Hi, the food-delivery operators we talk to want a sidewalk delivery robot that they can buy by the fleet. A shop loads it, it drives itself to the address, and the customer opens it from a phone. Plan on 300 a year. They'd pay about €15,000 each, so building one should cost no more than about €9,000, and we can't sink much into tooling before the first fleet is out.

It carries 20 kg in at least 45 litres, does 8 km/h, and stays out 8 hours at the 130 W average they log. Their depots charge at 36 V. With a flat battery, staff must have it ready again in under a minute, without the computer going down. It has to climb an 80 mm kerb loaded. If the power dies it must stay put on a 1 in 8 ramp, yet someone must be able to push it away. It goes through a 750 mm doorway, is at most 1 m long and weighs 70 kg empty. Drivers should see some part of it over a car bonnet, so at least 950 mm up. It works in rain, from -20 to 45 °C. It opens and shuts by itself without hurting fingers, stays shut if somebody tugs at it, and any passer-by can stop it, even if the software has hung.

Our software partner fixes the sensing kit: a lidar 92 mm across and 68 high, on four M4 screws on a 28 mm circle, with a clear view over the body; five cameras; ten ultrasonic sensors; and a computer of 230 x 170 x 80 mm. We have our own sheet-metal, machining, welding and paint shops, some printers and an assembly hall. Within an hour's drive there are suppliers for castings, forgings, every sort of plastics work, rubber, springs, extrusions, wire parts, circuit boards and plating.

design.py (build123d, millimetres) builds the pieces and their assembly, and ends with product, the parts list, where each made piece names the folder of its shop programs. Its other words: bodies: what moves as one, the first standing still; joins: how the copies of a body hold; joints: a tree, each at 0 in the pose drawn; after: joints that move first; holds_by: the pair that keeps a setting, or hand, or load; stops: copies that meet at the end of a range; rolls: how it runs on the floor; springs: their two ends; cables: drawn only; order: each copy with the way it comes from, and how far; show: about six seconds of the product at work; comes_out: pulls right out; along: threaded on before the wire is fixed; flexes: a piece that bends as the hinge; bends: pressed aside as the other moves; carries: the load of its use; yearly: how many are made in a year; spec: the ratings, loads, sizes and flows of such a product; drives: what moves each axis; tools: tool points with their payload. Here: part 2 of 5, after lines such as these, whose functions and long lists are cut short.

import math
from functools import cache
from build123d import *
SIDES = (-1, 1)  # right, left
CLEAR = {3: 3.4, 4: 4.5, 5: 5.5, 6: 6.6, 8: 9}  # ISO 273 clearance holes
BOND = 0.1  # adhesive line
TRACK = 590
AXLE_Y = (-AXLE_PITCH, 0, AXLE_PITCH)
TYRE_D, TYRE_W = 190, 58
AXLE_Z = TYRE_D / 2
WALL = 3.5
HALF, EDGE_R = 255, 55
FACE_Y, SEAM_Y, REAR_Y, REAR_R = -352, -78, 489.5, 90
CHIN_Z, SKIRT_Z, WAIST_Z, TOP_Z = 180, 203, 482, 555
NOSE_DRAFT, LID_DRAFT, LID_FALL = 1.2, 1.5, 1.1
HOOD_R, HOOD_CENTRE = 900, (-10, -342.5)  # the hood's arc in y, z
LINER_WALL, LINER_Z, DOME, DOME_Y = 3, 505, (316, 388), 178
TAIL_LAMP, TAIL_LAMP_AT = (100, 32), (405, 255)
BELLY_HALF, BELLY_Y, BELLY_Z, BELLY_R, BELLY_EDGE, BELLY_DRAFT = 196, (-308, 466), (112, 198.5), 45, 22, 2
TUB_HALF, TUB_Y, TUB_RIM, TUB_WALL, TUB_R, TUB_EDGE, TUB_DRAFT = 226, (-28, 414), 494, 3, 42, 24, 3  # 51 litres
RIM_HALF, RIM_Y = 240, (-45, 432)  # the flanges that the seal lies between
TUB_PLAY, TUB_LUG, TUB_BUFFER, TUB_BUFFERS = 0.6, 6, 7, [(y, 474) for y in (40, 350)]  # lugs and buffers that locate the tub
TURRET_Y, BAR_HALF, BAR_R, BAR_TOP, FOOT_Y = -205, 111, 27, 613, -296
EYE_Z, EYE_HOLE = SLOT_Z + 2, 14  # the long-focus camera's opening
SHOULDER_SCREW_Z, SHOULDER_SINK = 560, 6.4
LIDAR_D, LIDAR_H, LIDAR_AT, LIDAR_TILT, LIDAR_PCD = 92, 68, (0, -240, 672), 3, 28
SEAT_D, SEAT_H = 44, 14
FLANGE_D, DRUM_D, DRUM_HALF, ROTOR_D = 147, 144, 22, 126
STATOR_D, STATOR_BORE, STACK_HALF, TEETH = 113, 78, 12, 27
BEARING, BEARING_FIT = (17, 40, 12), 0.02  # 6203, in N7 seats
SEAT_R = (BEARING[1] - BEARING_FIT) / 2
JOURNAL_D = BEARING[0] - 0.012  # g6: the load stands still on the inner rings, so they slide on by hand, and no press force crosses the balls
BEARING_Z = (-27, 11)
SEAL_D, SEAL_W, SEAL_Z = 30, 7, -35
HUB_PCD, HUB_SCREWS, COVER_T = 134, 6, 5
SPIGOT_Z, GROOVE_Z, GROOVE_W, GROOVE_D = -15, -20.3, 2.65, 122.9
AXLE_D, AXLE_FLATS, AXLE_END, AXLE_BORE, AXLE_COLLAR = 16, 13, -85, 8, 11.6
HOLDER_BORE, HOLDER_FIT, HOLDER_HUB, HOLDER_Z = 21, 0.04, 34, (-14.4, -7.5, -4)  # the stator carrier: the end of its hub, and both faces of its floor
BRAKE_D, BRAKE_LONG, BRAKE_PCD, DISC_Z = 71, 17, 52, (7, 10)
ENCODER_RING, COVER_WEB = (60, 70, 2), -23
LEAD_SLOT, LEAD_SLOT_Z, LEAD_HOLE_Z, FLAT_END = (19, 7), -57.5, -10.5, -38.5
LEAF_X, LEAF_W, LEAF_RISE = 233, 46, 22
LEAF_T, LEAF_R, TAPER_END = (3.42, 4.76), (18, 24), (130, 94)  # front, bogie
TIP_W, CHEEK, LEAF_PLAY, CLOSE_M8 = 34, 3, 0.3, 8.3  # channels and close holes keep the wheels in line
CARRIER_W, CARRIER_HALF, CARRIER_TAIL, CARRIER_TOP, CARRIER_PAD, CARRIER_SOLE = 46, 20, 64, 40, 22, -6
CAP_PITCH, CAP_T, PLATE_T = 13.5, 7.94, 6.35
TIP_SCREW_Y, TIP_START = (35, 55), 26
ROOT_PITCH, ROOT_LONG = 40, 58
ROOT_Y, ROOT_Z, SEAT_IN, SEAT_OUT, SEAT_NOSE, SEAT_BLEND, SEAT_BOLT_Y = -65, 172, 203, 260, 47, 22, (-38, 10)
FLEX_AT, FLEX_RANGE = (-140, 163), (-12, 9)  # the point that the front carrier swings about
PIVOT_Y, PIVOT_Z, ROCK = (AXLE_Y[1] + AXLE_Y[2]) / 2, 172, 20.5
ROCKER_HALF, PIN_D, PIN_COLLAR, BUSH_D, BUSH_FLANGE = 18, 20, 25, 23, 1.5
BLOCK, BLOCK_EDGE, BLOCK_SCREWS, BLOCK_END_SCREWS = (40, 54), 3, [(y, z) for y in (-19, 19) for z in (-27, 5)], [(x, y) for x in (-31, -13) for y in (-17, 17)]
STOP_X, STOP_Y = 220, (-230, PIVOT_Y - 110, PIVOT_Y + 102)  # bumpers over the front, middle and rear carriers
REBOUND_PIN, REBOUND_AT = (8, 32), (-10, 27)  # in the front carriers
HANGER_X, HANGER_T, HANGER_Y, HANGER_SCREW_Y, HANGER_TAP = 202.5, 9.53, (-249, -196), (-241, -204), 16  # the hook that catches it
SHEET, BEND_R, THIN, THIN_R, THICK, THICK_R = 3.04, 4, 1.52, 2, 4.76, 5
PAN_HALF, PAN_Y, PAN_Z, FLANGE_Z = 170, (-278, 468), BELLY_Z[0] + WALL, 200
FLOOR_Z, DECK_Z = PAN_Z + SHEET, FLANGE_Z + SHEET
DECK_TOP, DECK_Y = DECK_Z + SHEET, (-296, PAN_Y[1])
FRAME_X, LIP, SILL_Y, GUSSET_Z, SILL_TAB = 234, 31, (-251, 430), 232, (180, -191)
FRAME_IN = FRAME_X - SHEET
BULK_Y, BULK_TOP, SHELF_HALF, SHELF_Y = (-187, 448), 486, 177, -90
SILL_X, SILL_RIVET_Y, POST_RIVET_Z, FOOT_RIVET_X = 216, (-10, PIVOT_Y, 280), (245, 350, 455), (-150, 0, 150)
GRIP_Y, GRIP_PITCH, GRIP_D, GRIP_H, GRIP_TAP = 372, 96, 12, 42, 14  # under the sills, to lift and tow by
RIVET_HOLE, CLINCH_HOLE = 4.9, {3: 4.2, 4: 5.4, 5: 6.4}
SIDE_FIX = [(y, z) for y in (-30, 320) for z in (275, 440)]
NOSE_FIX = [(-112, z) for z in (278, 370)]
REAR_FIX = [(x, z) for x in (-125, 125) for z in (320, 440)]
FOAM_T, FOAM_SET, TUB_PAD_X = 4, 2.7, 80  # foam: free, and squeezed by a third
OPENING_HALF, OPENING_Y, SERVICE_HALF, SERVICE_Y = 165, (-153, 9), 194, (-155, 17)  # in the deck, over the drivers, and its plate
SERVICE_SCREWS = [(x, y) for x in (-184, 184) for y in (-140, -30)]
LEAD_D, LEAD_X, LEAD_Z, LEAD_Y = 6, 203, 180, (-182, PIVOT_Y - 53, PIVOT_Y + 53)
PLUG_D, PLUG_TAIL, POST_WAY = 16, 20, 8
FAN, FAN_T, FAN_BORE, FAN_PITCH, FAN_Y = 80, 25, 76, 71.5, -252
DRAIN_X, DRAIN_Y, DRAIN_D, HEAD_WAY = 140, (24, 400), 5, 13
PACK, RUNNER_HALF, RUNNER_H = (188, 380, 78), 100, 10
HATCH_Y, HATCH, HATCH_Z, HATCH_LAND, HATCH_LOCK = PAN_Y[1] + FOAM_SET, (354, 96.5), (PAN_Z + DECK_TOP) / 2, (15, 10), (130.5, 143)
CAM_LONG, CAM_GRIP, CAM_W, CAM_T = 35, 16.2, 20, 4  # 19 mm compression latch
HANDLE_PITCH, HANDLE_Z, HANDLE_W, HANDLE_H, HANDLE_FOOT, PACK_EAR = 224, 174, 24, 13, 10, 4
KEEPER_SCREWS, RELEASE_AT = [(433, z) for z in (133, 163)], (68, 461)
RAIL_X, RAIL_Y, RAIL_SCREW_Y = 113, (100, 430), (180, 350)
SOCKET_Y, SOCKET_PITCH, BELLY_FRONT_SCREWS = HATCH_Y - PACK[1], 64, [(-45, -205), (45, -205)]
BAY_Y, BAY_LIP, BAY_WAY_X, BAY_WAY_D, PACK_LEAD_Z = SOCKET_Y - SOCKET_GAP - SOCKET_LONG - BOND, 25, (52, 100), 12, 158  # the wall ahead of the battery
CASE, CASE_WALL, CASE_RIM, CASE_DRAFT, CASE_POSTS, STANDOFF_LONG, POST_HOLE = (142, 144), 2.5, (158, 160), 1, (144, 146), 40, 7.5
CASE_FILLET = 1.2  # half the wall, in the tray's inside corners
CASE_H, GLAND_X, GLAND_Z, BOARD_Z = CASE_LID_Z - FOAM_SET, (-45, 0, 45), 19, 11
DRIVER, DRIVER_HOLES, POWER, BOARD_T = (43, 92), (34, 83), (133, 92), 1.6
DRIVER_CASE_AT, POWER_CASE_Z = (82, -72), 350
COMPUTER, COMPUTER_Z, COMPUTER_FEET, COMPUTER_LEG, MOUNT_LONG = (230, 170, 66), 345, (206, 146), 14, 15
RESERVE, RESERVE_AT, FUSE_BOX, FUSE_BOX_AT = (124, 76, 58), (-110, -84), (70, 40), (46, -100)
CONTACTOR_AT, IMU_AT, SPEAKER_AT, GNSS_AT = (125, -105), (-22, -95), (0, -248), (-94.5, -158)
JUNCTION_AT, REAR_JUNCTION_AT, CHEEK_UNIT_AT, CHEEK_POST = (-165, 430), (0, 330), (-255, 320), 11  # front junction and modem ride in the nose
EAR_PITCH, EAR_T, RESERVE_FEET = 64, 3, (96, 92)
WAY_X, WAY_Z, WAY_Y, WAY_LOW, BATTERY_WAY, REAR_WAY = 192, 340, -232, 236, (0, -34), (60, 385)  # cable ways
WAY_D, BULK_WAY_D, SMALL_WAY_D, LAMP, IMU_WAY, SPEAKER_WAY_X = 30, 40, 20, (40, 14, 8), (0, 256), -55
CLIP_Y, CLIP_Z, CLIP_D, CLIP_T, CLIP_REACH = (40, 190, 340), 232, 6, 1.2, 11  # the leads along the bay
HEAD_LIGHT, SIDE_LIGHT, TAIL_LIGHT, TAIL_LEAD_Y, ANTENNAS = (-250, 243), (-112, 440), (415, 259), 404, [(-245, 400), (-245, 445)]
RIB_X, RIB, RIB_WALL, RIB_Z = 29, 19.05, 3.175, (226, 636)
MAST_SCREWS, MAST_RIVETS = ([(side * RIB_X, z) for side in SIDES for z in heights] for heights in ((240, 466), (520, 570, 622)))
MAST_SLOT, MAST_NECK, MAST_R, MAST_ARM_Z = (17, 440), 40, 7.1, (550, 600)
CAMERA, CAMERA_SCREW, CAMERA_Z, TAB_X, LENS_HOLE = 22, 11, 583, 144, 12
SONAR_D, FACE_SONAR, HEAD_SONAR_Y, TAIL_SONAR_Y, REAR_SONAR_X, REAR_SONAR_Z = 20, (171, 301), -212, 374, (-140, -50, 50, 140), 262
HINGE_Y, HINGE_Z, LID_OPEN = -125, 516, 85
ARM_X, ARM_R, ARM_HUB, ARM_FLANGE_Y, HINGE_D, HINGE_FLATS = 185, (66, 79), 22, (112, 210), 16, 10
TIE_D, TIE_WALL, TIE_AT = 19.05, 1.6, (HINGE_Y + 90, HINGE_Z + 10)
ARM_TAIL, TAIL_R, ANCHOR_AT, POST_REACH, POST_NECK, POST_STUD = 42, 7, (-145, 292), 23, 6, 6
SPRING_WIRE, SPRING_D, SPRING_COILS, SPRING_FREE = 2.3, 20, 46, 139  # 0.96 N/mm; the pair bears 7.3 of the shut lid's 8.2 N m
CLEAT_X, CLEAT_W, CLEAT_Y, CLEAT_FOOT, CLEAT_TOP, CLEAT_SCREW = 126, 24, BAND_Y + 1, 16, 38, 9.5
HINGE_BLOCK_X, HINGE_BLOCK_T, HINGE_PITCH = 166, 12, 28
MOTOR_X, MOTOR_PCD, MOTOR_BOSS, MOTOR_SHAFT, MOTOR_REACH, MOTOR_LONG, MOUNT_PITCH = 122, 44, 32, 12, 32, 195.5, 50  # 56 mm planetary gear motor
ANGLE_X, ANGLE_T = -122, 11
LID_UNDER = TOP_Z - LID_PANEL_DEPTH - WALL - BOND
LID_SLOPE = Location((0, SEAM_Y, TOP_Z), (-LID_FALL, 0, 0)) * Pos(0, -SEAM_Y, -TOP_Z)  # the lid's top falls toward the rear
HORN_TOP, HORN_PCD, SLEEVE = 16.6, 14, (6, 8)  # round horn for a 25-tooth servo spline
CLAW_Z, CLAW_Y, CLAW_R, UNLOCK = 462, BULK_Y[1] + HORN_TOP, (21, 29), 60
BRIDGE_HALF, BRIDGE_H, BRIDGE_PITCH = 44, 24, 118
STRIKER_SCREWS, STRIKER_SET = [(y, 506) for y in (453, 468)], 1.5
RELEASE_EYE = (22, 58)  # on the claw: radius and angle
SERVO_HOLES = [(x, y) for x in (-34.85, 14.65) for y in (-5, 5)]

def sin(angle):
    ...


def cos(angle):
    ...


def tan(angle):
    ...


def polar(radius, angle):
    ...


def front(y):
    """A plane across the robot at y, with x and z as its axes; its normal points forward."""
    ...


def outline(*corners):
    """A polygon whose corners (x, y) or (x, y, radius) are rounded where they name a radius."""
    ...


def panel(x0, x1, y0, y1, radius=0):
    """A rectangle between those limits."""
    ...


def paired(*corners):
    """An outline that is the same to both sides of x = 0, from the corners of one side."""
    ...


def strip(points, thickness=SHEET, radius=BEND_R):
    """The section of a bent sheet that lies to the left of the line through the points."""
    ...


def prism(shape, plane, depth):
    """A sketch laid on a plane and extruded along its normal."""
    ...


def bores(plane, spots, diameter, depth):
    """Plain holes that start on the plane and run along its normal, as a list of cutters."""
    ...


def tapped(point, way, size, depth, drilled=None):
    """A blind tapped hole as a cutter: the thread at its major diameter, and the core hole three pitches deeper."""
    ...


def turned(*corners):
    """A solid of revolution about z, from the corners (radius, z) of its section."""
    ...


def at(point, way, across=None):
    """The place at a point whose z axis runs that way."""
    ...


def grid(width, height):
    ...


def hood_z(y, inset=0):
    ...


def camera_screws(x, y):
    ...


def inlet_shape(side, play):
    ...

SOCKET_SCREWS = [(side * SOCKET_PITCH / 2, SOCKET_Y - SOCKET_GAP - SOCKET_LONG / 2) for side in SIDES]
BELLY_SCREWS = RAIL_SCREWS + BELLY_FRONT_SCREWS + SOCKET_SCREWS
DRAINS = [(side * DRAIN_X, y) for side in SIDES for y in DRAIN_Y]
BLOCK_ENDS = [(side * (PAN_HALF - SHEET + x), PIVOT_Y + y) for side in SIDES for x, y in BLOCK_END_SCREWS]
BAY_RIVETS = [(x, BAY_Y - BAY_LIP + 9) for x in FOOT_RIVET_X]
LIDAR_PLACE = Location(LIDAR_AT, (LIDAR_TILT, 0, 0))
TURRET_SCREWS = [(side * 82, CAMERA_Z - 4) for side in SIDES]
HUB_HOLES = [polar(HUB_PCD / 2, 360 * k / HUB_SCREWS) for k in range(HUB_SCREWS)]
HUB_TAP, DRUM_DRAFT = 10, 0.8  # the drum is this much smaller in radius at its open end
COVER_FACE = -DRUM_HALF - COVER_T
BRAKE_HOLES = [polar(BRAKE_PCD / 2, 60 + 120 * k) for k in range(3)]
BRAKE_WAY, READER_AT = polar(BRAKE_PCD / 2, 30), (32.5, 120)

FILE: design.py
def cover_section(stock=0):
    """With stock, as it is cast."""
    spigot, seat, seal, boss = ROTOR_D / 2 - 0.03, SEAT_R, SEAL_D / 2, BEARING_Z[0] + BEARING[2]
    back = [(20, SEAL_Z), (22, COVER_FACE - 1, 3), (60, COVER_FACE), (FLANGE_D / 2 - 0.2, COVER_FACE, 1)]
    front_side = [(58, SPIGOT_Z), (57.5, COVER_WEB, 2), (27, COVER_WEB, 2), (26.5, boss)]
    if stock:
        return [(seal - stock, SEAL_Z), *back, (FLANGE_D / 2, -DRUM_HALF + stock), (spigot + stock + 0.2, -DRUM_HALF + stock, 1.5), (spigot + stock, SPIGOT_Z), *front_side,
                (seat - stock + 0.4, boss), (seat - stock, BEARING_Z[0] + stock, 1.5), (seal - stock + 0.4, BEARING_Z[0] + stock)]
    groove = [(spigot, GROOVE_Z), (GROOVE_D / 2, GROOVE_Z), (GROOVE_D / 2, GROOVE_Z + GROOVE_W), (spigot, GROOVE_Z + GROOVE_W)]
    return [(seal, SEAL_Z), *back, (FLANGE_D / 2, -DRUM_HALF), (spigot, -DRUM_HALF), *groove, (spigot, SPIGOT_Z - 0.6), (spigot - 0.6, SPIGOT_Z), *front_side,
            (seat + 0.5, boss), (seat, boss - 0.5), (seat, BEARING_Z[0]), (seal + 0.5, BEARING_Z[0]), (seal, BEARING_Z[0] - 0.5)]


def make_hub_cover():
    with BuildPart() as cover:
        with BuildSketch(Plane.XZ):
            add(outline(*cover_section()))
        revolve()
        add(bores(Plane.XY.offset(COVER_FACE), HUB_HOLES, CLEAR[4], COVER_T), mode=Mode.SUBTRACT)
    return cover.part


AXLE_TIP, AXLE_BORE_END, END_PLAY = BEARING_Z[1] + BEARING[2] - 0.5, -6, 0.3
COLLAR_Z = LEAF_X - TRACK / 2
FLAT_RUNS = [(AXLE_END - 7, COLLAR_Z - AXLE_COLLAR / 2), (COLLAR_Z + AXLE_COLLAR / 2, FLAT_END)]  # the round collar between them is trapped in carrier and cap
AXLE_STEPS = [(AXLE_D - 0.03, AXLE_END, FLAT_END + 1), (JOURNAL_D, FLAT_END + 1, BEARING_Z[0] + BEARING[2]), (HOLDER_BORE + HOLDER_FIT, BEARING_Z[0] + BEARING[2], HOLDER_Z[2]),
              (24, HOLDER_Z[2], BEARING_Z[1] - END_PLAY), (JOURNAL_D, BEARING_Z[1] - END_PLAY, AXLE_TIP)]  # diameter, from, to


def axle_profile():
    """The outside from the inboard end to the tip, with a lead-in at every seat."""
    (d0, z0, z1), (d1, _, z2), (d2, _, z3), (d3, _, z4), (d4, _, z5) = AXLE_STEPS
    return [(d0 / 2 - 0.5, z0), (d0 / 2, z0 + 0.5), (d0 / 2, z1), (d1 / 2, z1 + 1.5), (d1 / 2, z2), (d2 / 2 - 0.3, z2), (d2 / 2, z2 + 1), (d2 / 2, z3), (d3 / 2, z3),
            (d3 / 2, z4), (d4 / 2, z4), (d4 / 2, z5 - 0.8), (d4 / 2 - 0.8, z5)]


def lead_slot():
    """A window at the collar, so that the shank is closed under the clamp. The lead lies in the bore while cover, bearing and seal pass, and is drawn out here before it gets its plug."""
    with BuildSketch() as slot:
        with Locations((0, LEAD_SLOT_Z)):
            SlotOverall(*LEAD_SLOT, rotation=90)
    return slot.sketch


def make_axle():  # knurled under the stator carrier
    with BuildPart() as axle:
        with BuildSketch(Plane.XZ):
            add(outline((AXLE_BORE / 2, AXLE_END), *axle_profile(), (0, AXLE_TIP), (0, AXLE_BORE_END + AXLE_BORE / 2 / tan(59)), (AXLE_BORE / 2, AXLE_BORE_END)))
        revolve()
        add([prism(panel(-10, 10, side * AXLE_FLATS / 2, side * 10), Plane.XY.offset(start), end - start) for side in SIDES for start, end in FLAT_RUNS], mode=Mode.SUBTRACT)
        add(prism(lead_slot(), Plane.YZ, 10), mode=Mode.SUBTRACT)  # the lead is potted in the bore beyond it
        add(bores(Plane.YZ, [(0, LEAD_HOLE_Z)], 6, 15), mode=Mode.SUBTRACT)
    return axle.part


HOLDER_END, HOLDER_LEAD_D = STACK_HALF + 2, 5.5


def holder_outside():
    """From the hub's end to the shoulder that the stator is bonded against."""
    (start, floor, _), hub, seat = HOLDER_Z, HOLDER_HUB / 2, STATOR_BORE / 2 - 0.02
    return [(hub - 0.5, start), (hub, start + 0.5), (hub, floor), (seat - 0.8, floor), (seat, floor + 0.8), (seat, STACK_HALF), (seat + 2, STACK_HALF), (seat + 2, HOLDER_END)]


def holder_inside():
    """From the mouth of the brake's cup to the hub's end."""
    (start, _, floor), cup, bore = HOLDER_Z, BRAKE_D / 2 + 0.1, HOLDER_BORE / 2
    return [(cup + 0.5, HOLDER_END), (cup, HOLDER_END - 0.5), (cup, floor), (bore + 0.3, floor), (bore, floor - 0.3), (bore, start)]


def make_stator_carrier():  # a cup: the stator outside, the brake inside
    with BuildPart() as holder:
        with BuildSketch(Plane.XZ):
            add(outline(*holder_outside(), *holder_inside()))
        revolve()
        add(bores(Plane.XY.offset(HOLDER_Z[1]), [*BRAKE_HOLES, BRAKE_WAY], CLEAR[4], HOLDER_Z[2] - HOLDER_Z[1]), mode=Mode.SUBTRACT)
        add(bores(Plane.YZ, [(0, LEAD_HOLE_Z)], HOLDER_LEAD_D, HOLDER_HUB / 2), mode=Mode.SUBTRACT)  # pressed on in line with the axle's cross hole
    return holder.part


def make_tyre():
    crown, half, seat, lip = TYRE_D / 2, TYRE_W / 2, DRUM_D / 2, FLANGE_D / 2 + 0.3
    with BuildPart() as tyre:
        with BuildSketch(Plane.XZ) as section:
            with BuildLine():
                Polyline((lip + 3, half), (lip, half - 3), (lip, DRUM_HALF), (seat + 0.05, DRUM_HALF), (seat - DRUM_DRAFT + 0.05, -DRUM_HALF), (lip, -DRUM_HALF), (lip, 3 - half), (lip + 3, -half))
                ThreePointArc((crown - 4, -17), (crown, 0), (crown - 4, 17))
                for side in SIDES:
                    ThreePointArc((lip + 3, side * half), (crown - 10, side * 25), (crown - 4, side * 17))
            make_face()
            fillet(section.vertices().sort_by_distance((seat, DRUM_HALF, 0))[0], 1)
        revolve()
    return tyre.part


# ---------------------------------------------------------------- Suspension

CAP_HOLES, CAP_TAP, TIP_TAP, ROOT_TAP = grid(2 * CAP_PITCH, 2 * CAP_PITCH), 14, 12, 18
CARRIER_SLOT, CARRIER_WAY, WAY_FLOOR, CARRIER_EDGE = AXLE_D + 0.1, AXLE_COLLAR + 0.4, AXLE_D / 2 + 0.3, 2


def carrier_plan():
    return paired((CARRIER_W / 2, -CARRIER_HALF, 5), (CARRIER_W / 2, CARRIER_HALF + 6, 40), (TIP_W / 2 + CHEEK + 0.5, CARRIER_TAIL, 2))


def tip_channel():
    half = (TIP_W + LEAF_PLAY) / 2
    return panel(-half, half, CARRIER_HALF, CARRIER_TAIL + 12, 5)


def cable_way():
    """It crosses the axle's slot, and takes the axle's collar."""
    return panel(-CARRIER_WAY / 2, CARRIER_WAY / 2, -11, CARRIER_HALF + 10, 5)


def make_wheel_carrier():
    """About the axle, with y along the leaf toward its root."""
    with BuildPart() as carrier:
        with BuildSketch(Plane.XY.offset(CARRIER_SOLE)):
            add(carrier_plan())
        extrude(amount=CARRIER_TOP - CARRIER_SOLE)
        chamfer(carrier.edges().group_by(Axis.Z)[-1], CARRIER_EDGE)
        for shape, top in ((panel(-30, 30, CARRIER_HALF, 90), CARRIER_PAD - CHEEK), (tip_channel(), CARRIER_PAD), (panel(-30, 30, -CARRIER_SLOT / 2, CARRIER_SLOT / 2), AXLE_FLATS / 2), (cable_way(), WAY_FLOOR)):
            add(prism(shape, Plane.XY.offset(top), -40), mode=Mode.SUBTRACT)  # leaf pad and its channel, axle slot and cable way
        add([tapped((x, y, CARRIER_SOLE), (0, 0, 1), 6, CAP_TAP) for x, y in CAP_HOLES], mode=Mode.SUBTRACT)
        add([tapped((0, y, CARRIER_PAD), (0, 0, 1), 6, TIP_TAP) for y in TIP_SCREW_Y], mode=Mode.SUBTRACT)
        add(bores(Plane.YZ.offset(-CARRIER_W / 2), [REBOUND_AT], REBOUND_PIN[0], CARRIER_W), mode=Mode.SUBTRACT)
    return carrier.part


def clamp_plate(shape, spots, size, thickness=PLATE_T):
    with BuildPart() as plate:
        with BuildSketch():
            add(shape)
            with Locations(*spots):
                Circle(CLEAR[size] / 2, mode=Mode.SUBTRACT)
        extrude(amount=-thickness)
    return plate.part


def make_axle_cap():  # with a window for the axle's collar
    with BuildSketch() as shape:
        RectangleRounded(CARRIER_W, 2 * CARRIER_HALF + 4, 5)
        RectangleRounded(CARRIER_WAY, CARRIER_WAY, 1, mode=Mode.SUBTRACT)
    return clamp_plate(shape.sketch, CAP_HOLES, 6, CAP_T)


def make_tip_plate():  # at the tips of all leaves, and at the front leaf's root
    return clamp_plate(panel(-TIP_W / 2, TIP_W / 2, TIP_START, CARRIER_TAIL, 4), [(0, y) for y in TIP_SCREW_Y], 6)


ROOT_HOLES = [(0, side * ROOT_PITCH / 2) for side in SIDES]
TIP_MIDDLE, SEAT_LONG = sum(TIP_SCREW_Y) / 2, CARRIER_TAIL - TIP_START
SEAT_ROOT_HOLES = [(0, y - TIP_MIDDLE) for y in TIP_SCREW_Y]


def make_root_plate():
    return clamp_plate(panel(-LEAF_W / 2, LEAF_W / 2, -ROOT_LONG / 2 - 1, ROOT_LONG / 2 + 1, 4), ROOT_HOLES, 8)


def carrier_place(x, axle):
    """Axle 0 and 1 lead their leaves; axle 2 trails."""
    return Location((x, AXLE_Y[axle], AXLE_Z), (0, 0, 180 * (axle == 2))) * Rot(LEAF_RISE, 0, 0)


def on_leaf(axle, along=None, height=None):
    """y and z of the leaf's upper face, so far along from the axle or at that height."""
    if along is None:
        along = (height - AXLE_Z - CARRIER_PAD * cos(LEAF_RISE)) / sin(LEAF_RISE)
    point = (carrier_place(0, axle) * Pos(0, along, CARRIER_PAD)).position
    return point.Y, point.Z


def leaf(kind, line, axles, root, holes, diameter):
    """Narrower toward each tip, which lies in its carrier's channel."""
    with BuildPart() as spring:
        add(prism(strip(line, LEAF_T[kind], LEAF_R[kind]), Plane.YZ.offset(-LEAF_W / 2), LEAF_W))
        for axle in axles:
            add(bores(Plane(carrier_place(0, axle) * Pos(0, 0, CARRIER_PAD - 5)), [(0, y) for y in TIP_SCREW_Y], CLEAR[6], 6), mode=Mode.SUBTRACT)
            for side in SIDES:
                waste = outline((side * TIP_W / 2, 0), (side * TIP_W / 2, CARRIER_TAIL + 2, 20), (side * LEAF_W / 2, TAPER_END[kind]), (side * LEAF_W, TAPER_END[kind]), (side * LEAF_W, 0))
                add(prism(waste, Plane(carrier_place(0, axle) * Pos(0, 0, CARRIER_PAD - 5)), 6), mode=Mode.SUBTRACT)
        add(bores(Plane(Pos(0, root[0], root[1] - 5)), holes, diameter, 6), mode=Mode.SUBTRACT)
    return spring.part


def make_front_leaf():  # 14 N/mm at the wheel, drawn as it stands under the robot's weight; both leaves are 51CrV4, formed soft, hardened and peened
    return leaf(0, [(ROOT_Y + SEAT_LONG / 2, ROOT_Z), on_leaf(0, height=ROOT_Z), on_leaf(0, TIP_START)], [0], (ROOT_Y, ROOT_Z), SEAT_ROOT_HOLES, CLEAR[6])


def make_bogie_leaf():
    top = PIVOT_Z - ROCKER_HALF
    return leaf(1, [on_leaf(2, TIP_START), on_leaf(2, height=top), on_leaf(1, height=top), on_leaf(1, TIP_START)], [1, 2], (PIVOT_Y, top), ROOT_HOLES, CLOSE_M8)


def make_rebound_hanger():
    """Its hook catches the carrier's pin, ahead of the axle, at the end of droop, so that a blow on the tyre can't wind the leaf up further."""
    swung = Pos(0, *FLEX_AT) * Rot(FLEX_RANGE[1], 0, 0) * Pos(0, *FLEX_AT).inverse()
    _, y, z = (swung * carrier_place(0, 0) * Pos(0, *REBOUND_AT)).position
    (ahead, behind), seat = HANGER_Y, z - REBOUND_PIN[0] / 2
    with BuildPart() as hanger:
        with BuildSketch(Plane.YZ):
            add(outline((behind, FLANGE_Z, 1), (ahead, FLANGE_Z, 1), (ahead, FLANGE_Z - 26, 20), (y + 7, seat + 22, 20), (y + 7, seat, 2), (y - 9, seat, 2), (y - 9, seat - 9, 4), (y + 22, seat - 11, 12), (behind, FLANGE_Z - 28, 20)))
        extrude(amount=HANGER_T / 2, both=True)
        add([tapped((0, screw, FLANGE_Z), (0, 0, -1), 6, HANGER_TAP) for screw in HANGER_SCREW_Y], mode=Mode.SUBTRACT)
    return hanger.part


def seat_plan(side):
    inner, outer = (side * (x - LEAF_X) for x in (SEAT_IN, SEAT_OUT))
    return outline((inner, -SEAT_NOSE, 3), (outer, -SEAT_NOSE, SEAT_BLEND), (outer, SEAT_LONG / 2, 3), (inner, SEAT_LONG / 2, 3))


def seat_holes(side):
    return [(side * (SILL_X - LEAF_X), y) for y in SEAT_BOLT_Y]


def seat_cuts():
    """The channel for the leaf's root, and the step ahead of it in which the leaf bends, each with its floor."""
    half = (LEAF_W + LEAF_PLAY) / 2
    return [(panel(-40, 40, -SEAT_NOSE - 10, -SEAT_LONG / 2), 2), (panel(-half, half, -SEAT_LONG / 2 - 10, SEAT_LONG / 2 + 10), 0)]


def spring_seat(side):
    """About the middle of the leaf's root."""
    high = FLANGE_Z - ROOT_Z
    with BuildPart() as seat:
        with BuildSketch(Plane.XY.offset(-CHEEK)):
            add(seat_plan(side))
        extrude(amount=high + CHEEK)
        add([prism(shape, Plane.XY.offset(floor), -10) for shape, floor in seat_cuts()], mode=Mode.SUBTRACT)
        add([tapped((x, y, 0), (0, 0, 1), 6, TIP_TAP) for x, y in SEAT_ROOT_HOLES] + [tapped((x, y, high), (0, 0, -1), 8, ROOT_TAP) for x, y in seat_holes(side)], mode=Mode.SUBTRACT)
    return seat.part


def make_left_spring_seat():
    return spring_seat(1)


def make_right_spring_seat():
    return spring_seat(-1)


def rocker_shape():
    return paired((ROOT_LONG / 2, -ROCKER_HALF, 2), (ROOT_LONG / 2, ROCKER_HALF, 14))


def lead_in(diameter, z, way, size=0.5):
    """The chamfer at a bore's mouth, as a cutter."""
    return turned((0, z), (diameter / 2 + size, z), (diameter / 2, z + way * size), (0, z + way * size))


def make_rocker():
    """Along z on the pivot, with y up."""
    with BuildPart() as rocker:
        with BuildSketch():
            add(rocker_shape())
            Circle(BUSH_D / 2, mode=Mode.SUBTRACT)
        extrude(amount=LEAF_W / 2, both=True)
        add([lead_in(BUSH_D, side * LEAF_W / 2, -side) for side in SIDES], mode=Mode.SUBTRACT)
        add([tapped((x, -ROCKER_HALF, 0), (0, 1, 0), 8, ROOT_TAP) for _, x in ROOT_HOLES], mode=Mode.SUBTRACT)
    return rocker.part


BLOCK_TAP, BLOCK_LOW, BLOCK_HIGH = 12, FLOOR_Z - PIVOT_Z, DECK_Z - PIVOT_Z


def block_shape():
    return paired((BLOCK[1] / 2, BLOCK_LOW, 2), (BLOCK[1] / 2, BLOCK_HIGH, 2))


def make_pivot_block():
    """Along z on the pivot, with y up and the face that bears on the pan at z = 0. It is screwed to floor and deck, which take the wheels' overhang as pull and push in their planes."""
    with BuildPart() as block:
        with BuildSketch():
            add(block_shape())
            Circle(PIN_D / 2, mode=Mode.SUBTRACT)
        extrude(amount=-BLOCK[0])
        add(lead_in(PIN_D, 0, -1, 0.8), mode=Mode.SUBTRACT)
        add(prism(outline((BLOCK_LOW, 0), (BLOCK_LOW + BLOCK_EDGE, 0), (BLOCK_LOW, -BLOCK_EDGE)), Plane.YZ.offset(-BLOCK[1] / 2), BLOCK[1]), mode=Mode.SUBTRACT)  # clear of the pan's bend
        add([tapped((x, y, 0), (0, 0, -1), 6, BLOCK_TAP) for x, y in BLOCK_SCREWS], mode=Mode.SUBTRACT)
        add([tapped((x, y, z), (0, way, 0), 6, BLOCK_TAP) for y, way in ((BLOCK_LOW, 1), (BLOCK_HIGH, -1)) for z, x in BLOCK_END_SCREWS], mode=Mode.SUBTRACT)
    return block.part


BLOCK_X = PAN_HALF - SHEET
PIN_Z = (0.5 - BLOCK[0], LEAF_X - LEAF_W / 2 - BUSH_FLANGE - 0.2 - BLOCK_X, LEAF_X + LEAF_W / 2 + BUSH_FLANGE + 0.2 - BLOCK_X)  # inner end, end of the collar, outer end
PIN_TAP = 16


def pin_profile():
    journal, collar, (inner, step, outer) = PIN_D / 2 - 0.015, PIN_COLLAR / 2, PIN_Z
    return [(journal - 0.8, inner), (journal, inner + 0.8), (journal, 0), (collar - 0.5, 0), (collar, 0.5), (collar, step - 0.5), (collar - 0.5, step), (journal, step), (journal, outer - 0.8), (journal - 0.8, outer)]


def make_pivot_pin():  # 20 f7
    with BuildPart() as pin:
        with BuildSketch(Plane.XZ):
            add(outline((0, PIN_Z[0]), *pin_profile(), (0, PIN_Z[2])))
        revolve()
        add([tapped((0, 0, PIN_Z[0]), (0, 0, 1), 8, PIN_TAP), tapped((0, 0, PIN_Z[2]), (0, 0, -1), 8, PIN_TAP)], mode=Mode.SUBTRACT)
    return pin.part


# ---------------------------------------------------------------- Frame

FOLD = SHEET + BEND_R
STANDOFF_D = 7.1
STOPS, HANGER_SCREWS, GRIP_SCREWS = ([(side * x, y) for side in SIDES for y in ys] for x, ys in ((STOP_X, STOP_Y), (HANGER_X, HANGER_SCREW_Y), (STOP_X, [GRIP_Y + end * GRIP_PITCH / 2 for end in SIDES])))
SEAT_BOLTS = [(side * SILL_X, ROOT_Y + y) for side in SIDES for y in SEAT_BOLT_Y]
SILL_RIVETS = [(side * SILL_X, y) for side in SIDES for y in SILL_RIVET_Y]
SILL_HOLES, PAN_SILL_HOLES = ([(STOPS + HANGER_SCREWS + GRIP_SCREWS, CLEAR[6]), (SEAT_BOLTS, seat), (SILL_RIVETS, RIVET_HOLE)] for seat in (CLEAR[8], CLOSE_M8))  # the pan sets the front wheels' toe
POST_Y = (BULK_Y[0] + 20, BULK_Y[1] - 20)
FOOT_RIVETS = [(x, y) for y in POST_Y for x in FOOT_RIVET_X]
DRIVER_POSTS = [(side * DRIVER_CASE_AT[0] + x, DRIVER_CASE_AT[1] + y) for side in SIDES for x, y in grid(*CASE_POSTS)]
POWER_POSTS = [(y, POWER_CASE_Z + x) for x, y in grid(*CASE_POSTS)]
COMPUTER_STUDS = [(x, COMPUTER_Z + z) for x, z in grid(*COMPUTER_FEET)]
BLOCK_FEET = [(side * HINGE_BLOCK_X, HINGE_Y + y * HINGE_PITCH / 2) for side in SIDES for y in SIDES]
MOTOR_FEET = [(MOTOR_X + HINGE_BLOCK_T / 2, HINGE_Y + y * MOUNT_PITCH / 2) for y in SIDES]
SENSOR_FEET = [(ANGLE_X, HINGE_Y + y * HINGE_PITCH / 2) for y in SIDES]
CLEAT_FEET = [(side * CLEAT_X, CLEAT_Y + CLEAT_SCREW) for side in SIDES]
FAN_SCREWS = [(x, FAN_Y + y) for x, y in grid(FAN_PITCH, FAN_PITCH)]
SERVO_SCREWS = [(x, CLAW_Z + y) for x, y in SERVO_HOLES[::3]]
BRIDGE_SCREWS = [(side * BRIDGE_PITCH / 2, CLAW_Z) for side in SIDES]
CLIP_SCREWS = [(y, CLIP_Z + CLIP_REACH) for y in CLIP_Y]
SUPPLY_X, BUS_X = ([side * (DRIVER_CASE_AT[0] + x) for side in SIDES] for x in GLAND_X[1:])
DECK_WAYS = [(x, WAY_Y) for x in (*SUPPLY_X, *BUS_X, SPEAKER_WAY_X)]
LOW_WAYS = [(x, WAY_LOW) for x in SUPPLY_X] + [IMU_WAY]
FRAME_WAYS = [SIDE_LIGHT, (TAIL_SONAR_Y, TAIL_LAMP_AT[1])]
FRONT_WAYS = [(side * WAY_X, WAY_Z) for side in SIDES]
REAR_WAYS = [(side * REAR_WAY[0], REAR_WAY[1]) for side in SIDES]


def ears(centre):
    return [(centre[0], centre[1] + side * EAR_PITCH / 2) for side in SIDES]


PLATE_NUTS = ears(CONTACTOR_AT) + ears(IMU_AT) + ears(FUSE_BOX_AT) + [(RESERVE_AT[0] + x, RESERVE_AT[1] + y) for x, y in grid(*RESERVE_FEET)]


def pierce(plane, holes, depth):
    """The cutters for several sets of holes: (spots, diameter)."""
    return [hole for spots, diameter in holes for hole in bores(plane, spots, diameter, depth)]

def make_pan():
    wall = [(FRAME_X, DECK_Z), (PAN_HALF - SHEET, DECK_Z), (PAN_HALF - SHEET, FLOOR_Z)]
    with BuildPart() as pan:
        add(prism(strip(wall + [(-x, z) for x, z in reversed(wall)]), front(PAN_Y[1]), PAN_Y[1] - PAN_Y[0]))
        add(prism(paired((BELLY_HALF - 3, PAN_Y[0]), (BELLY_HALF - 3, STOP_Y[0] - 25, 6), (FRAME_X - 4, STOP_Y[0] - 10, 6), (FRAME_X - 4, SILL_Y[1] + 2, 10), (190, PAN_Y[1])), Plane.XY, 300), mode=Mode.INTERSECT)
        add(pierce(Plane.XY.offset(PAN_Z), [(BELLY_SCREWS[:4] + SOCKET_SCREWS, CLEAR[5]), (BELLY_FRONT_SCREWS, CLINCH_HOLE[5]), (DRIVER_POSTS, STANDOFF_D), ([SPEAKER_AT], 38), (DRAINS, DRAIN_D), (BLOCK_ENDS, CLEAR[6]), (BAY_RIVETS, RIVET_HOLE)], SHEET), mode=Mode.SUBTRACT)
        add([prism(inlet_shape(side, 1.5), Plane.XY.offset(PAN_Z), SHEET) for side in SIDES] + bores(Plane.YZ.offset(BLOCK_X), KEEPER_SCREWS, CLEAR[4], SHEET), mode=Mode.SUBTRACT)
        add(pierce(Plane.XY.offset(FLANGE_Z), PAN_SILL_HOLES + [(SERVICE_SCREWS, CLINCH_HOLE[5])], SHEET), mode=Mode.SUBTRACT)
        walls = [([(PIVOT_Y, PIVOT_Z)], PIN_COLLAR + 1), ([(PIVOT_Y + y, PIVOT_Z + z) for y, z in BLOCK_SCREWS], CLEAR[6]), ([(y, LEAD_Z) for y in LEAD_Y], PLUG_D + 0.5)]
        add(pierce(Plane.YZ.offset(-PAN_HALF), walls, 2 * PAN_HALF), mode=Mode.SUBTRACT)
    return pan.part


CAM_Y = HATCH_Y + SHEET - CAM_GRIP


def make_deck():
    fittings = [(FAN_SCREWS, CLINCH_HOLE[4]), ([(0, FAN_Y)], FAN_BORE), ([RELEASE_AT], 4)]
    with BuildPart() as deck:
        with BuildSketch(Plane.XY.offset(DECK_Z)):
            add(paired((190, DECK_Y[0], 20), (FRAME_X - 4, STOP_Y[0] - 10, 20), (FRAME_X - 4, SILL_Y[1] + 2, 10), (190, DECK_Y[1], 10)))
            for spots, diameter in SILL_HOLES + fittings + [(FOOT_RIVETS + BAY_RIVETS, RIVET_HOLE), (BLOCK_ENDS, CLEAR[6]), (SERVICE_SCREWS, CLEAR[5]), (DECK_WAYS, SMALL_WAY_D)]:
                with Locations(*spots):
                    Circle(diameter / 2, mode=Mode.SUBTRACT)
            add(panel(-OPENING_HALF, OPENING_HALF, *OPENING_Y, 8), mode=Mode.SUBTRACT)
        extrude(amount=SHEET)
    return deck.part


def make_keeper():
    """A steel plate on the pan's wall, with a window for the battery latch's pawl."""
    z = HATCH_LOCK[1]
    with BuildPart() as keeper:
        with BuildSketch(Plane.YZ.offset(BLOCK_X)):
            add(panel(KEEPER_SCREWS[0][0] - 8, PAN_Y[1] - 2, z - 19, z + 29, 3))
            add(panel(CAM_Y - CAM_T - 5, CAM_Y + 0.1, z - 12, z + 22, 1), mode=Mode.SUBTRACT)
            with Locations(*KEEPER_SCREWS):
                Circle(2, mode=Mode.SUBTRACT)  # M4
        extrude(amount=-PLATE_T)
    return keeper.part


BAY_WAYS = [(side * x, FLOOR_Z + GLAND_Z) for side in SIDES for x in BAY_WAY_X]


def make_bay_wall():
    """A channel, riveted and bedded in sealant, which shuts the battery off from the fan's air and keeps the pan square at the bogies."""
    half, toe = BLOCK_X - 0.3, BAY_Y - BAY_LIP
    with BuildPart() as wall:
        add(prism(strip([(toe, FLOOR_Z), (BAY_Y, FLOOR_Z), (BAY_Y, DECK_Z), (toe, DECK_Z)]), Plane.YZ.offset(-half), 2 * half))
        add([prism(panel(side * (half - BEND_R), side * half, FLOOR_Z, FLOOR_Z + FOLD), front(BAY_Y), BAY_LIP) for side in SIDES], mode=Mode.SUBTRACT)  # clear of the pan's bends
        add(prism(panel(-16, 16, PACK_LEAD_Z - 10, PACK_LEAD_Z + 6, 4), front(BAY_Y), SHEET), mode=Mode.SUBTRACT)  # closed by the socket's potted back
        add(bores(front(BAY_Y), BAY_WAYS, BAY_WAY_D, SHEET) + bores(Plane.XY.offset(FLOOR_Z), BAY_RIVETS, RIVET_HOLE, DECK_Z - FLOOR_Z), mode=Mode.SUBTRACT)
    return wall.part


def make_service_plate():
    """It carries contactor, fuse box, inertial unit and reserve pack, and lifts off the drivers with four screws."""
    with BuildPart() as plate:
        with BuildSketch(Plane.XY.offset(DECK_TOP)):
            add(panel(-SERVICE_HALF, SERVICE_HALF, *SERVICE_Y, 8))
            for spots, diameter in ((SERVICE_SCREWS, CLEAR[5]), (PLATE_NUTS, CLINCH_HOLE[4]), ([BATTERY_WAY], WAY_D)):
                with Locations(*spots):
                    Circle(diameter / 2, mode=Mode.SUBTRACT)
        extrude(amount=SHEET)
    return plate.part


def side_frame(side):
    """Drawn as the left one."""
    x, (ahead, behind), lug = FRAME_IN, (RIM_Y[0] - TUB_PLAY, RIM_Y[1] + TUB_PLAY), TUB_RIM + TUB_LUG
    top = [(BULK_Y[1] - 7, lug, 2), (behind + 2, lug), (behind, lug - 2), (behind, TUB_RIM), (ahead, TUB_RIM), (ahead, lug - 2), (ahead - 2, lug), (ahead - 16, lug, 2), (ahead - 22, TUB_RIM)]  # the tub's flange drops between two lugs
    holes = [([(y, z) for y in POST_Y for z in POST_RIVET_Z], RIVET_HOLE), (SIDE_FIX + NOSE_FIX, POST_WAY), (FRAME_WAYS, WAY_D), ([(TAIL_LEAD_Y, TAIL_LIGHT[1])], 6),
             (CLIP_SCREWS, CLINCH_HOLE[4]), ([ANCHOR_AT], CLINCH_HOLE[5])]
    gusset = [(BULK_Y[0] + 3, GUSSET_Z, 10), (SILL_Y[0], GUSSET_Z, 5), (SILL_Y[0], DECK_TOP + FOLD)]  # it stiffens the sill over the front stops
    with BuildPart() as frame:
        with BuildSketch(Plane.YZ.offset(x)):
            add(outline(*gusset, (BULK_Y[1] - 7, DECK_TOP + FOLD), *top, (BULK_Y[0] + 3, TUB_RIM, 6)))
            for y0, y1 in ((-5, 135), (160, 295)):
                add(panel(y0, y1, 262, 455, 25), mode=Mode.SUBTRACT)
            for spots, diameter in holes:
                with Locations(*spots):
                    Circle(diameter / 2, mode=Mode.SUBTRACT)
        extrude(amount=SHEET)
        add(prism(strip([(FRAME_X - LIP, DECK_TOP), (FRAME_X, DECK_TOP), (FRAME_X, DECK_TOP + 20)]), front(SILL_Y[1]), SILL_Y[1] - SILL_Y[0]))
        add(prism(outline((SILL_TAB[0], SILL_Y[0], 6), (*SILL_TAB, 6), (FRAME_X - LIP, SILL_TAB[1] + LIP), (FRAME_X - LIP, SILL_Y[0])), Plane.XY.offset(DECK_TOP), SHEET))
        add(pierce(Plane.XY.offset(DECK_TOP), SILL_HOLES, SHEET), mode=Mode.SUBTRACT)
    with BuildPart() as handed:
        add(frame.part) if side > 0 else mirror(frame.part, Plane.YZ)
    return handed.part


def make_left_frame():
    return side_frame(1)


def make_right_frame():
    return side_frame(-1)


def bulkhead(end, top):
    """A plate across the robot, with posts and foot bent toward the bay: end 0 is the front one."""
    y, way = BULK_Y[end], 1 - 2 * end
    half = FRAME_IN - FOLD
    with BuildPart() as plate:
        add(prism(panel(-half, half, DECK_TOP + FOLD, top), front(y), -way * SHEET))
        for side in SIDES:
            add(prism(strip([(side * (half - 5), y), (side * FRAME_IN, y), (side * FRAME_IN, y + way * LIP)][:: side * way]), Plane.XY.offset(POST_RIVET_Z[0] - 15), POST_RIVET_Z[-1] - POST_RIVET_Z[0] + 30))
        add(prism(strip([(y, DECK_TOP + 20), (y, DECK_TOP), (y + way * LIP, DECK_TOP)][::way]), Plane.YZ.offset(-SHELF_HALF), 2 * SHELF_HALF))
        add(bores(Plane.YZ.offset(-FRAME_X), [(POST_Y[end], z) for z in POST_RIVET_Z], RIVET_HOLE, 2 * FRAME_X) + bores(Plane.XY.offset(DECK_TOP), FOOT_RIVETS, RIVET_HOLE, SHEET), mode=Mode.SUBTRACT)
    return plate.part


def make_front_bulkhead():
    y = BULK_Y[0]
    with BuildPart() as plate:
        add(bulkhead(0, BULK_TOP - FOLD))
        add(prism(strip([(SHELF_Y, BULK_TOP), (y, BULK_TOP), (y, BULK_TOP - 20)]), Plane.YZ.offset(-SHELF_HALF), 2 * SHELF_HALF))
        holes = [(POWER_POSTS, STANDOFF_D), (COMPUTER_STUDS, CLEAR[4]), (MAST_SCREWS, CLINCH_HOLE[5]), (ears(JUNCTION_AT), CLINCH_HOLE[4]), (FRONT_WAYS, BULK_WAY_D), (LOW_WAYS, SMALL_WAY_D)]
        add(pierce(front(y + SHEET), holes, SHEET), mode=Mode.SUBTRACT)
        add(pierce(Plane.XY.offset(BULK_TOP - SHEET), [(BLOCK_FEET + MOTOR_FEET + SENSOR_FEET, CLEAR[5]), (CLEAT_FEET, CLEAR[6])], SHEET), mode=Mode.SUBTRACT)  # wide holes let the band grow
    return plate.part


def make_rear_bulkhead():
    y = BULK_Y[1]
    with BuildPart() as plate:
        add(bulkhead(1, BULK_TOP))
        holes = [(REAR_FIX, POST_WAY), (ears(REAR_JUNCTION_AT) + BRIDGE_SCREWS, CLINCH_HOLE[4]), (SERVO_SCREWS, CLEAR[4]), (REAR_WAYS, WAY_D)]
        add(pierce(front(y), holes, SHEET) + [prism(panel(-30.6, 10.4, CLAW_Z - 10.3, CLAW_Z + 10.3), front(y), SHEET)], mode=Mode.SUBTRACT)
    return plate.part


def make_mast():
    """It carries the lidar and three cameras."""
    y, (low, high) = BULK_Y[0], MAST_ARM_Z
    under = LIDAR_PLACE * Pos(0, 0, -SEAT_H)
    shelf = lambda at_y: (at_y, under.position.Z + (at_y - under.position.Y) * tan(LIDAR_TILT))
    with BuildPart() as mast:
        legs = [(*MAST_SLOT, 8), (MAST_SLOT[0], RIB_Z[0], 4), (MAST_NECK + 2, RIB_Z[0], 4)]
        add(prism(paired(*legs, (MAST_NECK + 2, low, 12), (TAB_X - 15, low), (TAB_X - 15, high), (MAST_NECK, high, 10), (MAST_NECK, 630)), front(y), THICK))
        for side in SIDES:
            add(prism(strip([(side * (TAB_X - 20), y), (side * TAB_X, y), (side * TAB_X, TURRET_Y - 14)][::-side], THICK, MAST_R), Plane.XY.offset(low), high - low))
        add(prism(strip([(y, 625), shelf(y), shelf(LIDAR_AT[1] - SEAT_D / 2)], THICK, MAST_R), Plane.YZ.offset(-MAST_NECK), 2 * MAST_NECK))
        add(pierce(front(y), [(MAST_SCREWS, CLEAR[5]), (MAST_RIVETS, RIVET_HOLE), (TURRET_SCREWS, CLINCH_HOLE[4]), (camera_screws(0, EYE_Z), CLEAR[3])], THICK), mode=Mode.SUBTRACT)
        for side in SIDES:
            holes = [([(TURRET_Y, CAMERA_Z)], LENS_HOLE), ([(TURRET_Y, CAMERA_Z + dz) for dz, _ in camera_screws(0, 0)], CLEAR[3]), ([(TURRET_Y, SHOULDER_SCREW_Z)], CLINCH_HOLE[3])]
            add(pierce(Plane.YZ.offset(side * (TAB_X - THICK / 2) - 3), holes, 6), mode=Mode.SUBTRACT)
        add(pierce(Plane(under * Pos(0, 0, -6)), [(LIDAR_HOLES, CLEAR[4]), ([(0, 0)], 14)], 7), mode=Mode.SUBTRACT)
    return mast.part


RIB_HOLES = [([(0, z) for x, z in spots if x > 0], diameter) for spots, diameter in ((MAST_SCREWS, CLEAR[5]), (MAST_RIVETS, RIVET_HOLE))]


def make_mast_rib():
    """A channel from the deck to the lidar's shelf, with its back on y = 0."""
    with BuildPart() as rib:
        with BuildSketch(Plane.XY.offset(RIB_Z[0])):
            add(panel(-RIB / 2, RIB / 2, 0, RIB))
            add(panel(RIB_WALL - RIB / 2, RIB / 2 - RIB_WALL, RIB_WALL, RIB), mode=Mode.SUBTRACT)
        extrude(amount=RIB_Z[1] - RIB_Z[0])
        add(pierce(front(RIB_WALL), RIB_HOLES, RIB_WALL), mode=Mode.SUBTRACT)
    return rib.part


LIDAR_HOLES = [polar(LIDAR_PCD / 2, 45 + 90 * k) for k in range(4)]


def make_lidar_seat():
    with BuildPart() as seat:
        with BuildSketch():
            Circle(SEAT_D / 2)
            Circle(7, mode=Mode.SUBTRACT)
            with Locations(*LIDAR_HOLES):
                Circle(CLEAR[4] / 2, mode=Mode.SUBTRACT)
        extrude(amount=-SEAT_H)
    return seat.part


def make_battery_rail():
    """The left one, about the middle of its length; turned round, it is the right one."""
    web, long = RUNNER_HALF + 0.6, RAIL_Y[1] - RAIL_Y[0]
    with BuildPart() as rail:
        add(prism(strip([(PACK[0] / 2 + 0.6, RUNNER_H + 0.6), (web, RUNNER_H + 0.6), (web, 0), (RAIL_X + 9, 0)], THIN, THIN_R), front(long / 2), long))
        add(bores(Plane.XY, [(RAIL_X, y - sum(RAIL_Y) / 2) for y in RAIL_SCREW_Y], CLINCH_HOLE[5], THIN), mode=Mode.SUBTRACT)
    return rail.part


HATCH_SCREWS = [(side * HANDLE_PITCH / 2, HANDLE_Z) for side in SIDES]
HATCH_R, GASKET_WINDOW = 6, [size - 2 * land for size, land in zip(HATCH, HATCH_LAND)]


def make_hatch():
    """Two screws from inside draw the pack's flange and the handle onto it. A knock on it goes through the gasket into the edges of pan and deck."""
    y = HATCH_Y + SHEET
    with BuildPart() as hatch:
        with BuildSketch(front(y)):
            with Locations((0, HATCH_Z)):
                RectangleRounded(*HATCH, HATCH_R)
        extrude(amount=SHEET)
        add(bores(front(y), HATCH_SCREWS, CLEAR[6], SHEET), mode=Mode.SUBTRACT)
        with BuildSketch(front(y)):
            with Locations(HATCH_LOCK):
                Circle(9.6)
                Rectangle(30, 16.2, mode=Mode.INTERSECT)
        extrude(amount=SHEET, mode=Mode.SUBTRACT)
    return hatch.part


def make_hatch_gasket():
    with BuildPart() as gasket:
        with BuildSketch():
            RectangleRounded(*HATCH, HATCH_R)
            RectangleRounded(*GASKET_WINDOW, HATCH_R, mode=Mode.SUBTRACT)
        extrude(amount=FOAM_T)
    return gasket.part


# ---------------------------------------------------------------- Lid hinge and lock

ARM_FOLD = THICK + THICK_R


def hinge_arm(side):
    """A swan neck, which swings out from under the band; its fork drops over the flats of the hinge pin, its flange is bonded under the lid, and a spring pulls its tail down."""
    fork, top, (inner, outer), (start, end) = HINGE_FLATS / 2 + 0.05, LID_UNDER - ARM_FOLD - HINGE_Z, ARM_R, ARM_FLANGE_Y
    flange = strip([(side * ARM_X, LID_UNDER - 14), (side * ARM_X, LID_UNDER), (side * (ARM_X - 30), LID_UNDER)][::side], THICK, THICK_R)
    with BuildSketch() as web:
        Circle(outer)
        Circle(inner, mode=Mode.SUBTRACT)
        add(outline((0, 0), polar(120, -78), (120, top), (30, top)), mode=Mode.INTERSECT)
        add(outline((8, 0), (8, -16), polar(outer, -78), polar(inner + 2, -57), (ARM_HUB - 1, 2)))
        add(outline((inner + 2, top), (inner + 2, -4), (end + 5, -4, 6), (end + 5, top)))
        Circle(ARM_HUB)
        add(outline((-12, -14), (-12, 14), (-ARM_TAIL - TAIL_R, TAIL_R, TAIL_R - 1), (-ARM_TAIL - TAIL_R, -TAIL_R, TAIL_R - 1)))
        with Locations((-ARM_TAIL, 0)):
            Circle(2.5, mode=Mode.SUBTRACT)  # M5
        add(panel(-fork, fork, -ARM_HUB - 4, HINGE_D / 2 + 0.2), mode=Mode.SUBTRACT)
    with BuildPart() as arm:
        add(prism(web.sketch, Plane.YZ.offset(side * ARM_X).shift_origin((side * ARM_X, HINGE_Y, HINGE_Z)), -side * THICK))
        split(bisect_by=Plane(LID_SLOPE).offset(LID_UNDER - ARM_FOLD), keep=Keep.BOTTOM)
        add(LID_SLOPE * prism(flange, front(HINGE_Y + end), end - start))
    return arm.part


def make_left_hinge_arm():
    return hinge_arm(1)


def make_right_hinge_arm():
    return hinge_arm(-1)


TAIL_AT = (HINGE_Y - ARM_TAIL, HINGE_Z)
SPRING_ENDS = [[Vector(side * (ARM_X + POST_REACH), *spot) for spot in (ANCHOR_AT, TAIL_AT)] for side in SIDES]
SPRING_LONG = round(math.dist(ANCHOR_AT, TAIL_AT) + POST_NECK, 1)


def make_lid_spring():
    with BuildPart() as spring:
        with BuildSketch():
            Circle(SPRING_D / 2)
            Circle(SPRING_D / 2 - SPRING_WIRE, mode=Mode.SUBTRACT)
        extrude(amount=SPRING_LONG)
    return spring.part


def make_band_cleat():
    """Bonded under the band, and screwed to the shelf from below."""
    under = lambda y: (y, hood_z(y, WALL + BOND))
    section = strip([under(CLEAT_Y + CLEAT_TOP), under(CLEAT_Y), (CLEAT_Y, BULK_TOP), (CLEAT_Y + CLEAT_FOOT, BULK_TOP)], THIN, THIN_R)
    with BuildPart() as cleat:
        add(prism(section, Plane.YZ.offset(-CLEAT_W / 2), CLEAT_W))
        add(bores(Plane.XY.offset(BULK_TOP), [(0, CLEAT_Y + CLEAT_SCREW)], CLINCH_HOLE[5], THIN), mode=Mode.SUBTRACT)
    return cleat.part


TIE_HALF = ARM_X - THICK


def make_lid_tie():
    """A tube welded between the arms, which takes the motor's torque across to the right one."""
    with BuildPart() as tie:
        with BuildSketch():
            Circle(TIE_D / 2)
            Circle(TIE_D / 2 - TIE_WALL, mode=Mode.SUBTRACT)
        extrude(amount=TIE_HALF, both=True)
    return tie.part


HINGE_BUSH_D, HINGE_TAP = 18, 10


@cache
def hinge_block_shape():
    """About the hinge, with x rearward; its top follows the band, and bears it when someone leans there."""
    with BuildSketch() as shape:
        add(panel(-22, 22, BULK_TOP - HINGE_Z, 40))
        with Locations((HOOD_CENTRE[0] - HINGE_Y, HOOD_CENTRE[1] - HINGE_Z)):
            Circle(HOOD_R - WALL - BOND, mode=Mode.INTERSECT)
        fillet(shape.vertices(), 2)
    return shape.sketch


def make_hinge_block():
    with BuildPart() as block:
        with BuildSketch():
            add(hinge_block_shape())
            Circle(HINGE_BUSH_D / 2, mode=Mode.SUBTRACT)
        extrude(amount=HINGE_BLOCK_T / 2, both=True)
        add([lead_in(HINGE_BUSH_D, side * HINGE_BLOCK_T / 2, -side) for side in SIDES], mode=Mode.SUBTRACT)
        add([tapped((side * HINGE_PITCH / 2, BULK_TOP - HINGE_Z, 0), (0, 1, 0), 5, HINGE_TAP + 1) for side in SIDES], mode=Mode.SUBTRACT)
    return block.part


COLLAR_X = (MOTOR_X + 7, HINGE_BLOCK_X - HINGE_BLOCK_T / 2 - 1.3)
COLLAR_D, SET_SCREW_X, PIN_END, SOCKET_DEPTH = 28, (MOTOR_X + 18, MOTOR_X + 28), ARM_X - 0.3, 26


def hinge_pin_profile():
    (start, step), journal = COLLAR_X, HINGE_D / 2 - 0.02
    return [(COLLAR_D / 2 - 0.5, start), (COLLAR_D / 2, start + 0.5), (COLLAR_D / 2, step), (journal, step), (journal, PIN_END - 0.4), (journal - 0.4, PIN_END)]


def make_hinge_pin():
    """Along z, measured from the robot's middle. The left one takes the motor's shaft, with two set screws on its flat; the right one the angle sensor's magnet."""
    start = COLLAR_X[0]
    with BuildPart() as pin:
        with BuildSketch(Plane.XZ):
            add(outline((MOTOR_SHAFT / 2 + 0.3, start), *hinge_pin_profile(), (0, PIN_END), (0, start + SOCKET_DEPTH), (MOTOR_SHAFT / 2, start + SOCKET_DEPTH), (MOTOR_SHAFT / 2, start + 0.3)))
        revolve()
        for side in SIDES:
            add(prism(panel(side * HINGE_FLATS / 2, side * 12, -12, 12), Plane.XY.offset(TIE_HALF), THICK), mode=Mode.SUBTRACT)
        add([tapped((0, 0, PIN_END), (0, 0, -1), 6, 12), *bores(Plane.XZ.offset(-COLLAR_D / 2), [(0, x) for x in SET_SCREW_X], 6, COLLAR_D / 2)], mode=Mode.SUBTRACT)
    return pin.part


MOTOR_HOLES, MOUNT_BORE = [polar(MOTOR_PCD / 2, 45 + 90 * k) for k in range(4)], MOTOR_BOSS + 0.1


def motor_mount_shape():
    return paired((MOUNT_PITCH / 2 + 6, BULK_TOP - HINGE_Z, 2), (MOUNT_PITCH / 2 + 6, 23, 12))


def make_motor_mount():
    """About the hinge, with y up and the motor's face at z = 0."""
    with BuildPart() as mount:
        with BuildSketch():
            add(motor_mount_shape())
            Circle(MOUNT_BORE / 2, mode=Mode.SUBTRACT)
            with Locations(*MOTOR_HOLES):
                Circle(CLEAR[5] / 2, mode=Mode.SUBTRACT)
        extrude(amount=HINGE_BLOCK_T)
        add(lead_in(MOUNT_BORE, 0, 1), mode=Mode.SUBTRACT)
        add([tapped((side * MOUNT_PITCH / 2, BULK_TOP - HINGE_Z, HINGE_BLOCK_T / 2), (0, 1, 0), 5, HINGE_TAP + 1) for side in SIDES], mode=Mode.SUBTRACT)
    return mount.part


@cache
def striker_block_shape():
    """In y and z; its back follows the lid's rounded rear edge, to which it is bonded."""
    z = TOP_Z - (REAR_Y - EDGE_R - SEAM_Y) * tan(LID_FALL) - EDGE_R / cos(LID_FALL)
    y = REAR_Y - (z - WAIST_Z - 3) * tan(LID_DRAFT) - EDGE_R / cos(LID_DRAFT)
    with BuildSketch() as shape:
        add(panel(RIM_Y[1] + 6, REAR_Y, LINER_Z - 8, TOP_Z))
        with Locations((y, z)):
            Circle(EDGE_R - WALL - BOND, mode=Mode.INTERSECT)
        fillet(shape.vertices(), 2)
    return shape.sketch


def make_striker_block():
    with BuildPart() as block:
        with BuildSketch():
            add(striker_block_shape())
            with Locations(*STRIKER_SCREWS):
                Circle(2, mode=Mode.SUBTRACT)  # M4
        extrude(amount=HINGE_BLOCK_T)
    return block.part


def make_striker():
    """In y and z. Its slots set how far the claw draws the lid onto its seal."""
    y, bar, ((first, z), (last, _)) = CLAW_Y + SHEET / 2, CLAW_Z + CLAW_R[0] - 0.1, STRIKER_SCREWS
    with BuildPart() as striker:
        with BuildSketch():
            add(outline((first - 7, z + 8, 4), (first - 7, z - 8, 4), (y - 11, z - 8, 3), (y - 11, bar - 6, 5), (y + 11, bar - 6, 5), (y + 11, z + 8, 6)))
            add(panel(y - 4.5, y + 4.5, bar, CLAW_Z + CLAW_R[1] + 3, 1), mode=Mode.SUBTRACT)
            with Locations(*STRIKER_SCREWS):
                SlotCenterToCenter(2 * STRIKER_SET, CLEAR[4], rotation=90, mode=Mode.SUBTRACT)
        extrude(amount=-SHEET)
    return striker.part


HORN_SCREWS = [(side * HORN_PCD / 2, 0) for side in SIDES]


def make_claw():
    """About the servo's axis, with y up; its finger passes through the striker."""
    inner, outer = CLAW_R
    with BuildPart() as claw:
        with BuildSketch():
            Circle(outer)
            Circle(inner, mode=Mode.SUBTRACT)
            add(outline((0, 0), polar(60, 55), polar(60, 130)), mode=Mode.INTERSECT)
            add(outline((0, 0), polar(inner - 0.1, 98), polar(inner + 3.2, 131)), mode=Mode.SUBTRACT)  # a ramp, which draws the lid onto its seal
            add(outline((2, 2), (8, -4), polar(outer - 0.5, 50), polar(outer - 0.5, 72)))
            Circle(HORN_PCD / 2 + 5)
            with Locations((0, 0), *HORN_SCREWS, polar(*RELEASE_EYE)):
                Circle(CLEAR[3] / 2, mode=Mode.SUBTRACT)
        extrude(amount=SHEET)
    return claw.part


def make_claw_bridge():
    """A second bearing for the claw, so that a pull on the lid doesn't hang on the servo's spline."""
    side = [(BRIDGE_PITCH / 2 + 8, THIN), (BRIDGE_HALF + THIN, THIN), (BRIDGE_HALF + THIN, BRIDGE_H)]
    with BuildPart() as bridge:
        add(prism(strip(side + [(-x, z) for x, z in reversed(side)], THIN, THIN_R), Plane.XZ.offset(-10), 20))
        add(pierce(Plane.XY, [([(x, 0) for x, _ in BRIDGE_SCREWS], CLEAR[4]), ([(0, 0)], SLEEVE[0] + 0.3)], BRIDGE_H), mode=Mode.SUBTRACT)
    return bridge.part


# ---------------------------------------------------------------- Boards and their cases

BOARD_PLACES = [Pos(x, 0, BOARD_Z) for x in GLAND_X]
BOARD_BOSSES = [(centre + x, y) for centre in GLAND_X for x, y in grid(*DRIVER_HOLES)]
POWER_HOLES = grid(2 * GLAND_X[-1] + DRIVER_HOLES[0], DRIVER_HOLES[1])
CASE_PORTS = [at((x, side * (CASE[1] / 2 - (CASE_H - GLAND_Z) * tan(CASE_DRAFT)), GLAND_Z), (0, side * cos(CASE_DRAFT), -sin(CASE_DRAFT)), (1, 0, 0)) for side in SIDES for x in GLAND_X]


@cache
def case_room():
    with BuildPart() as room:
        with BuildSketch(Plane.XY.offset(CASE_H)):
            RectangleRounded(CASE[0] - 2 * CASE_WALL, CASE[1] - 2 * CASE_WALL, 14 - CASE_WALL)
        extrude(amount=CASE_WALL - CASE_H, taper=CASE_DRAFT)
        fillet(room.edges().group_by(Axis.Z)[0], CASE_FILLET)
    return room.part
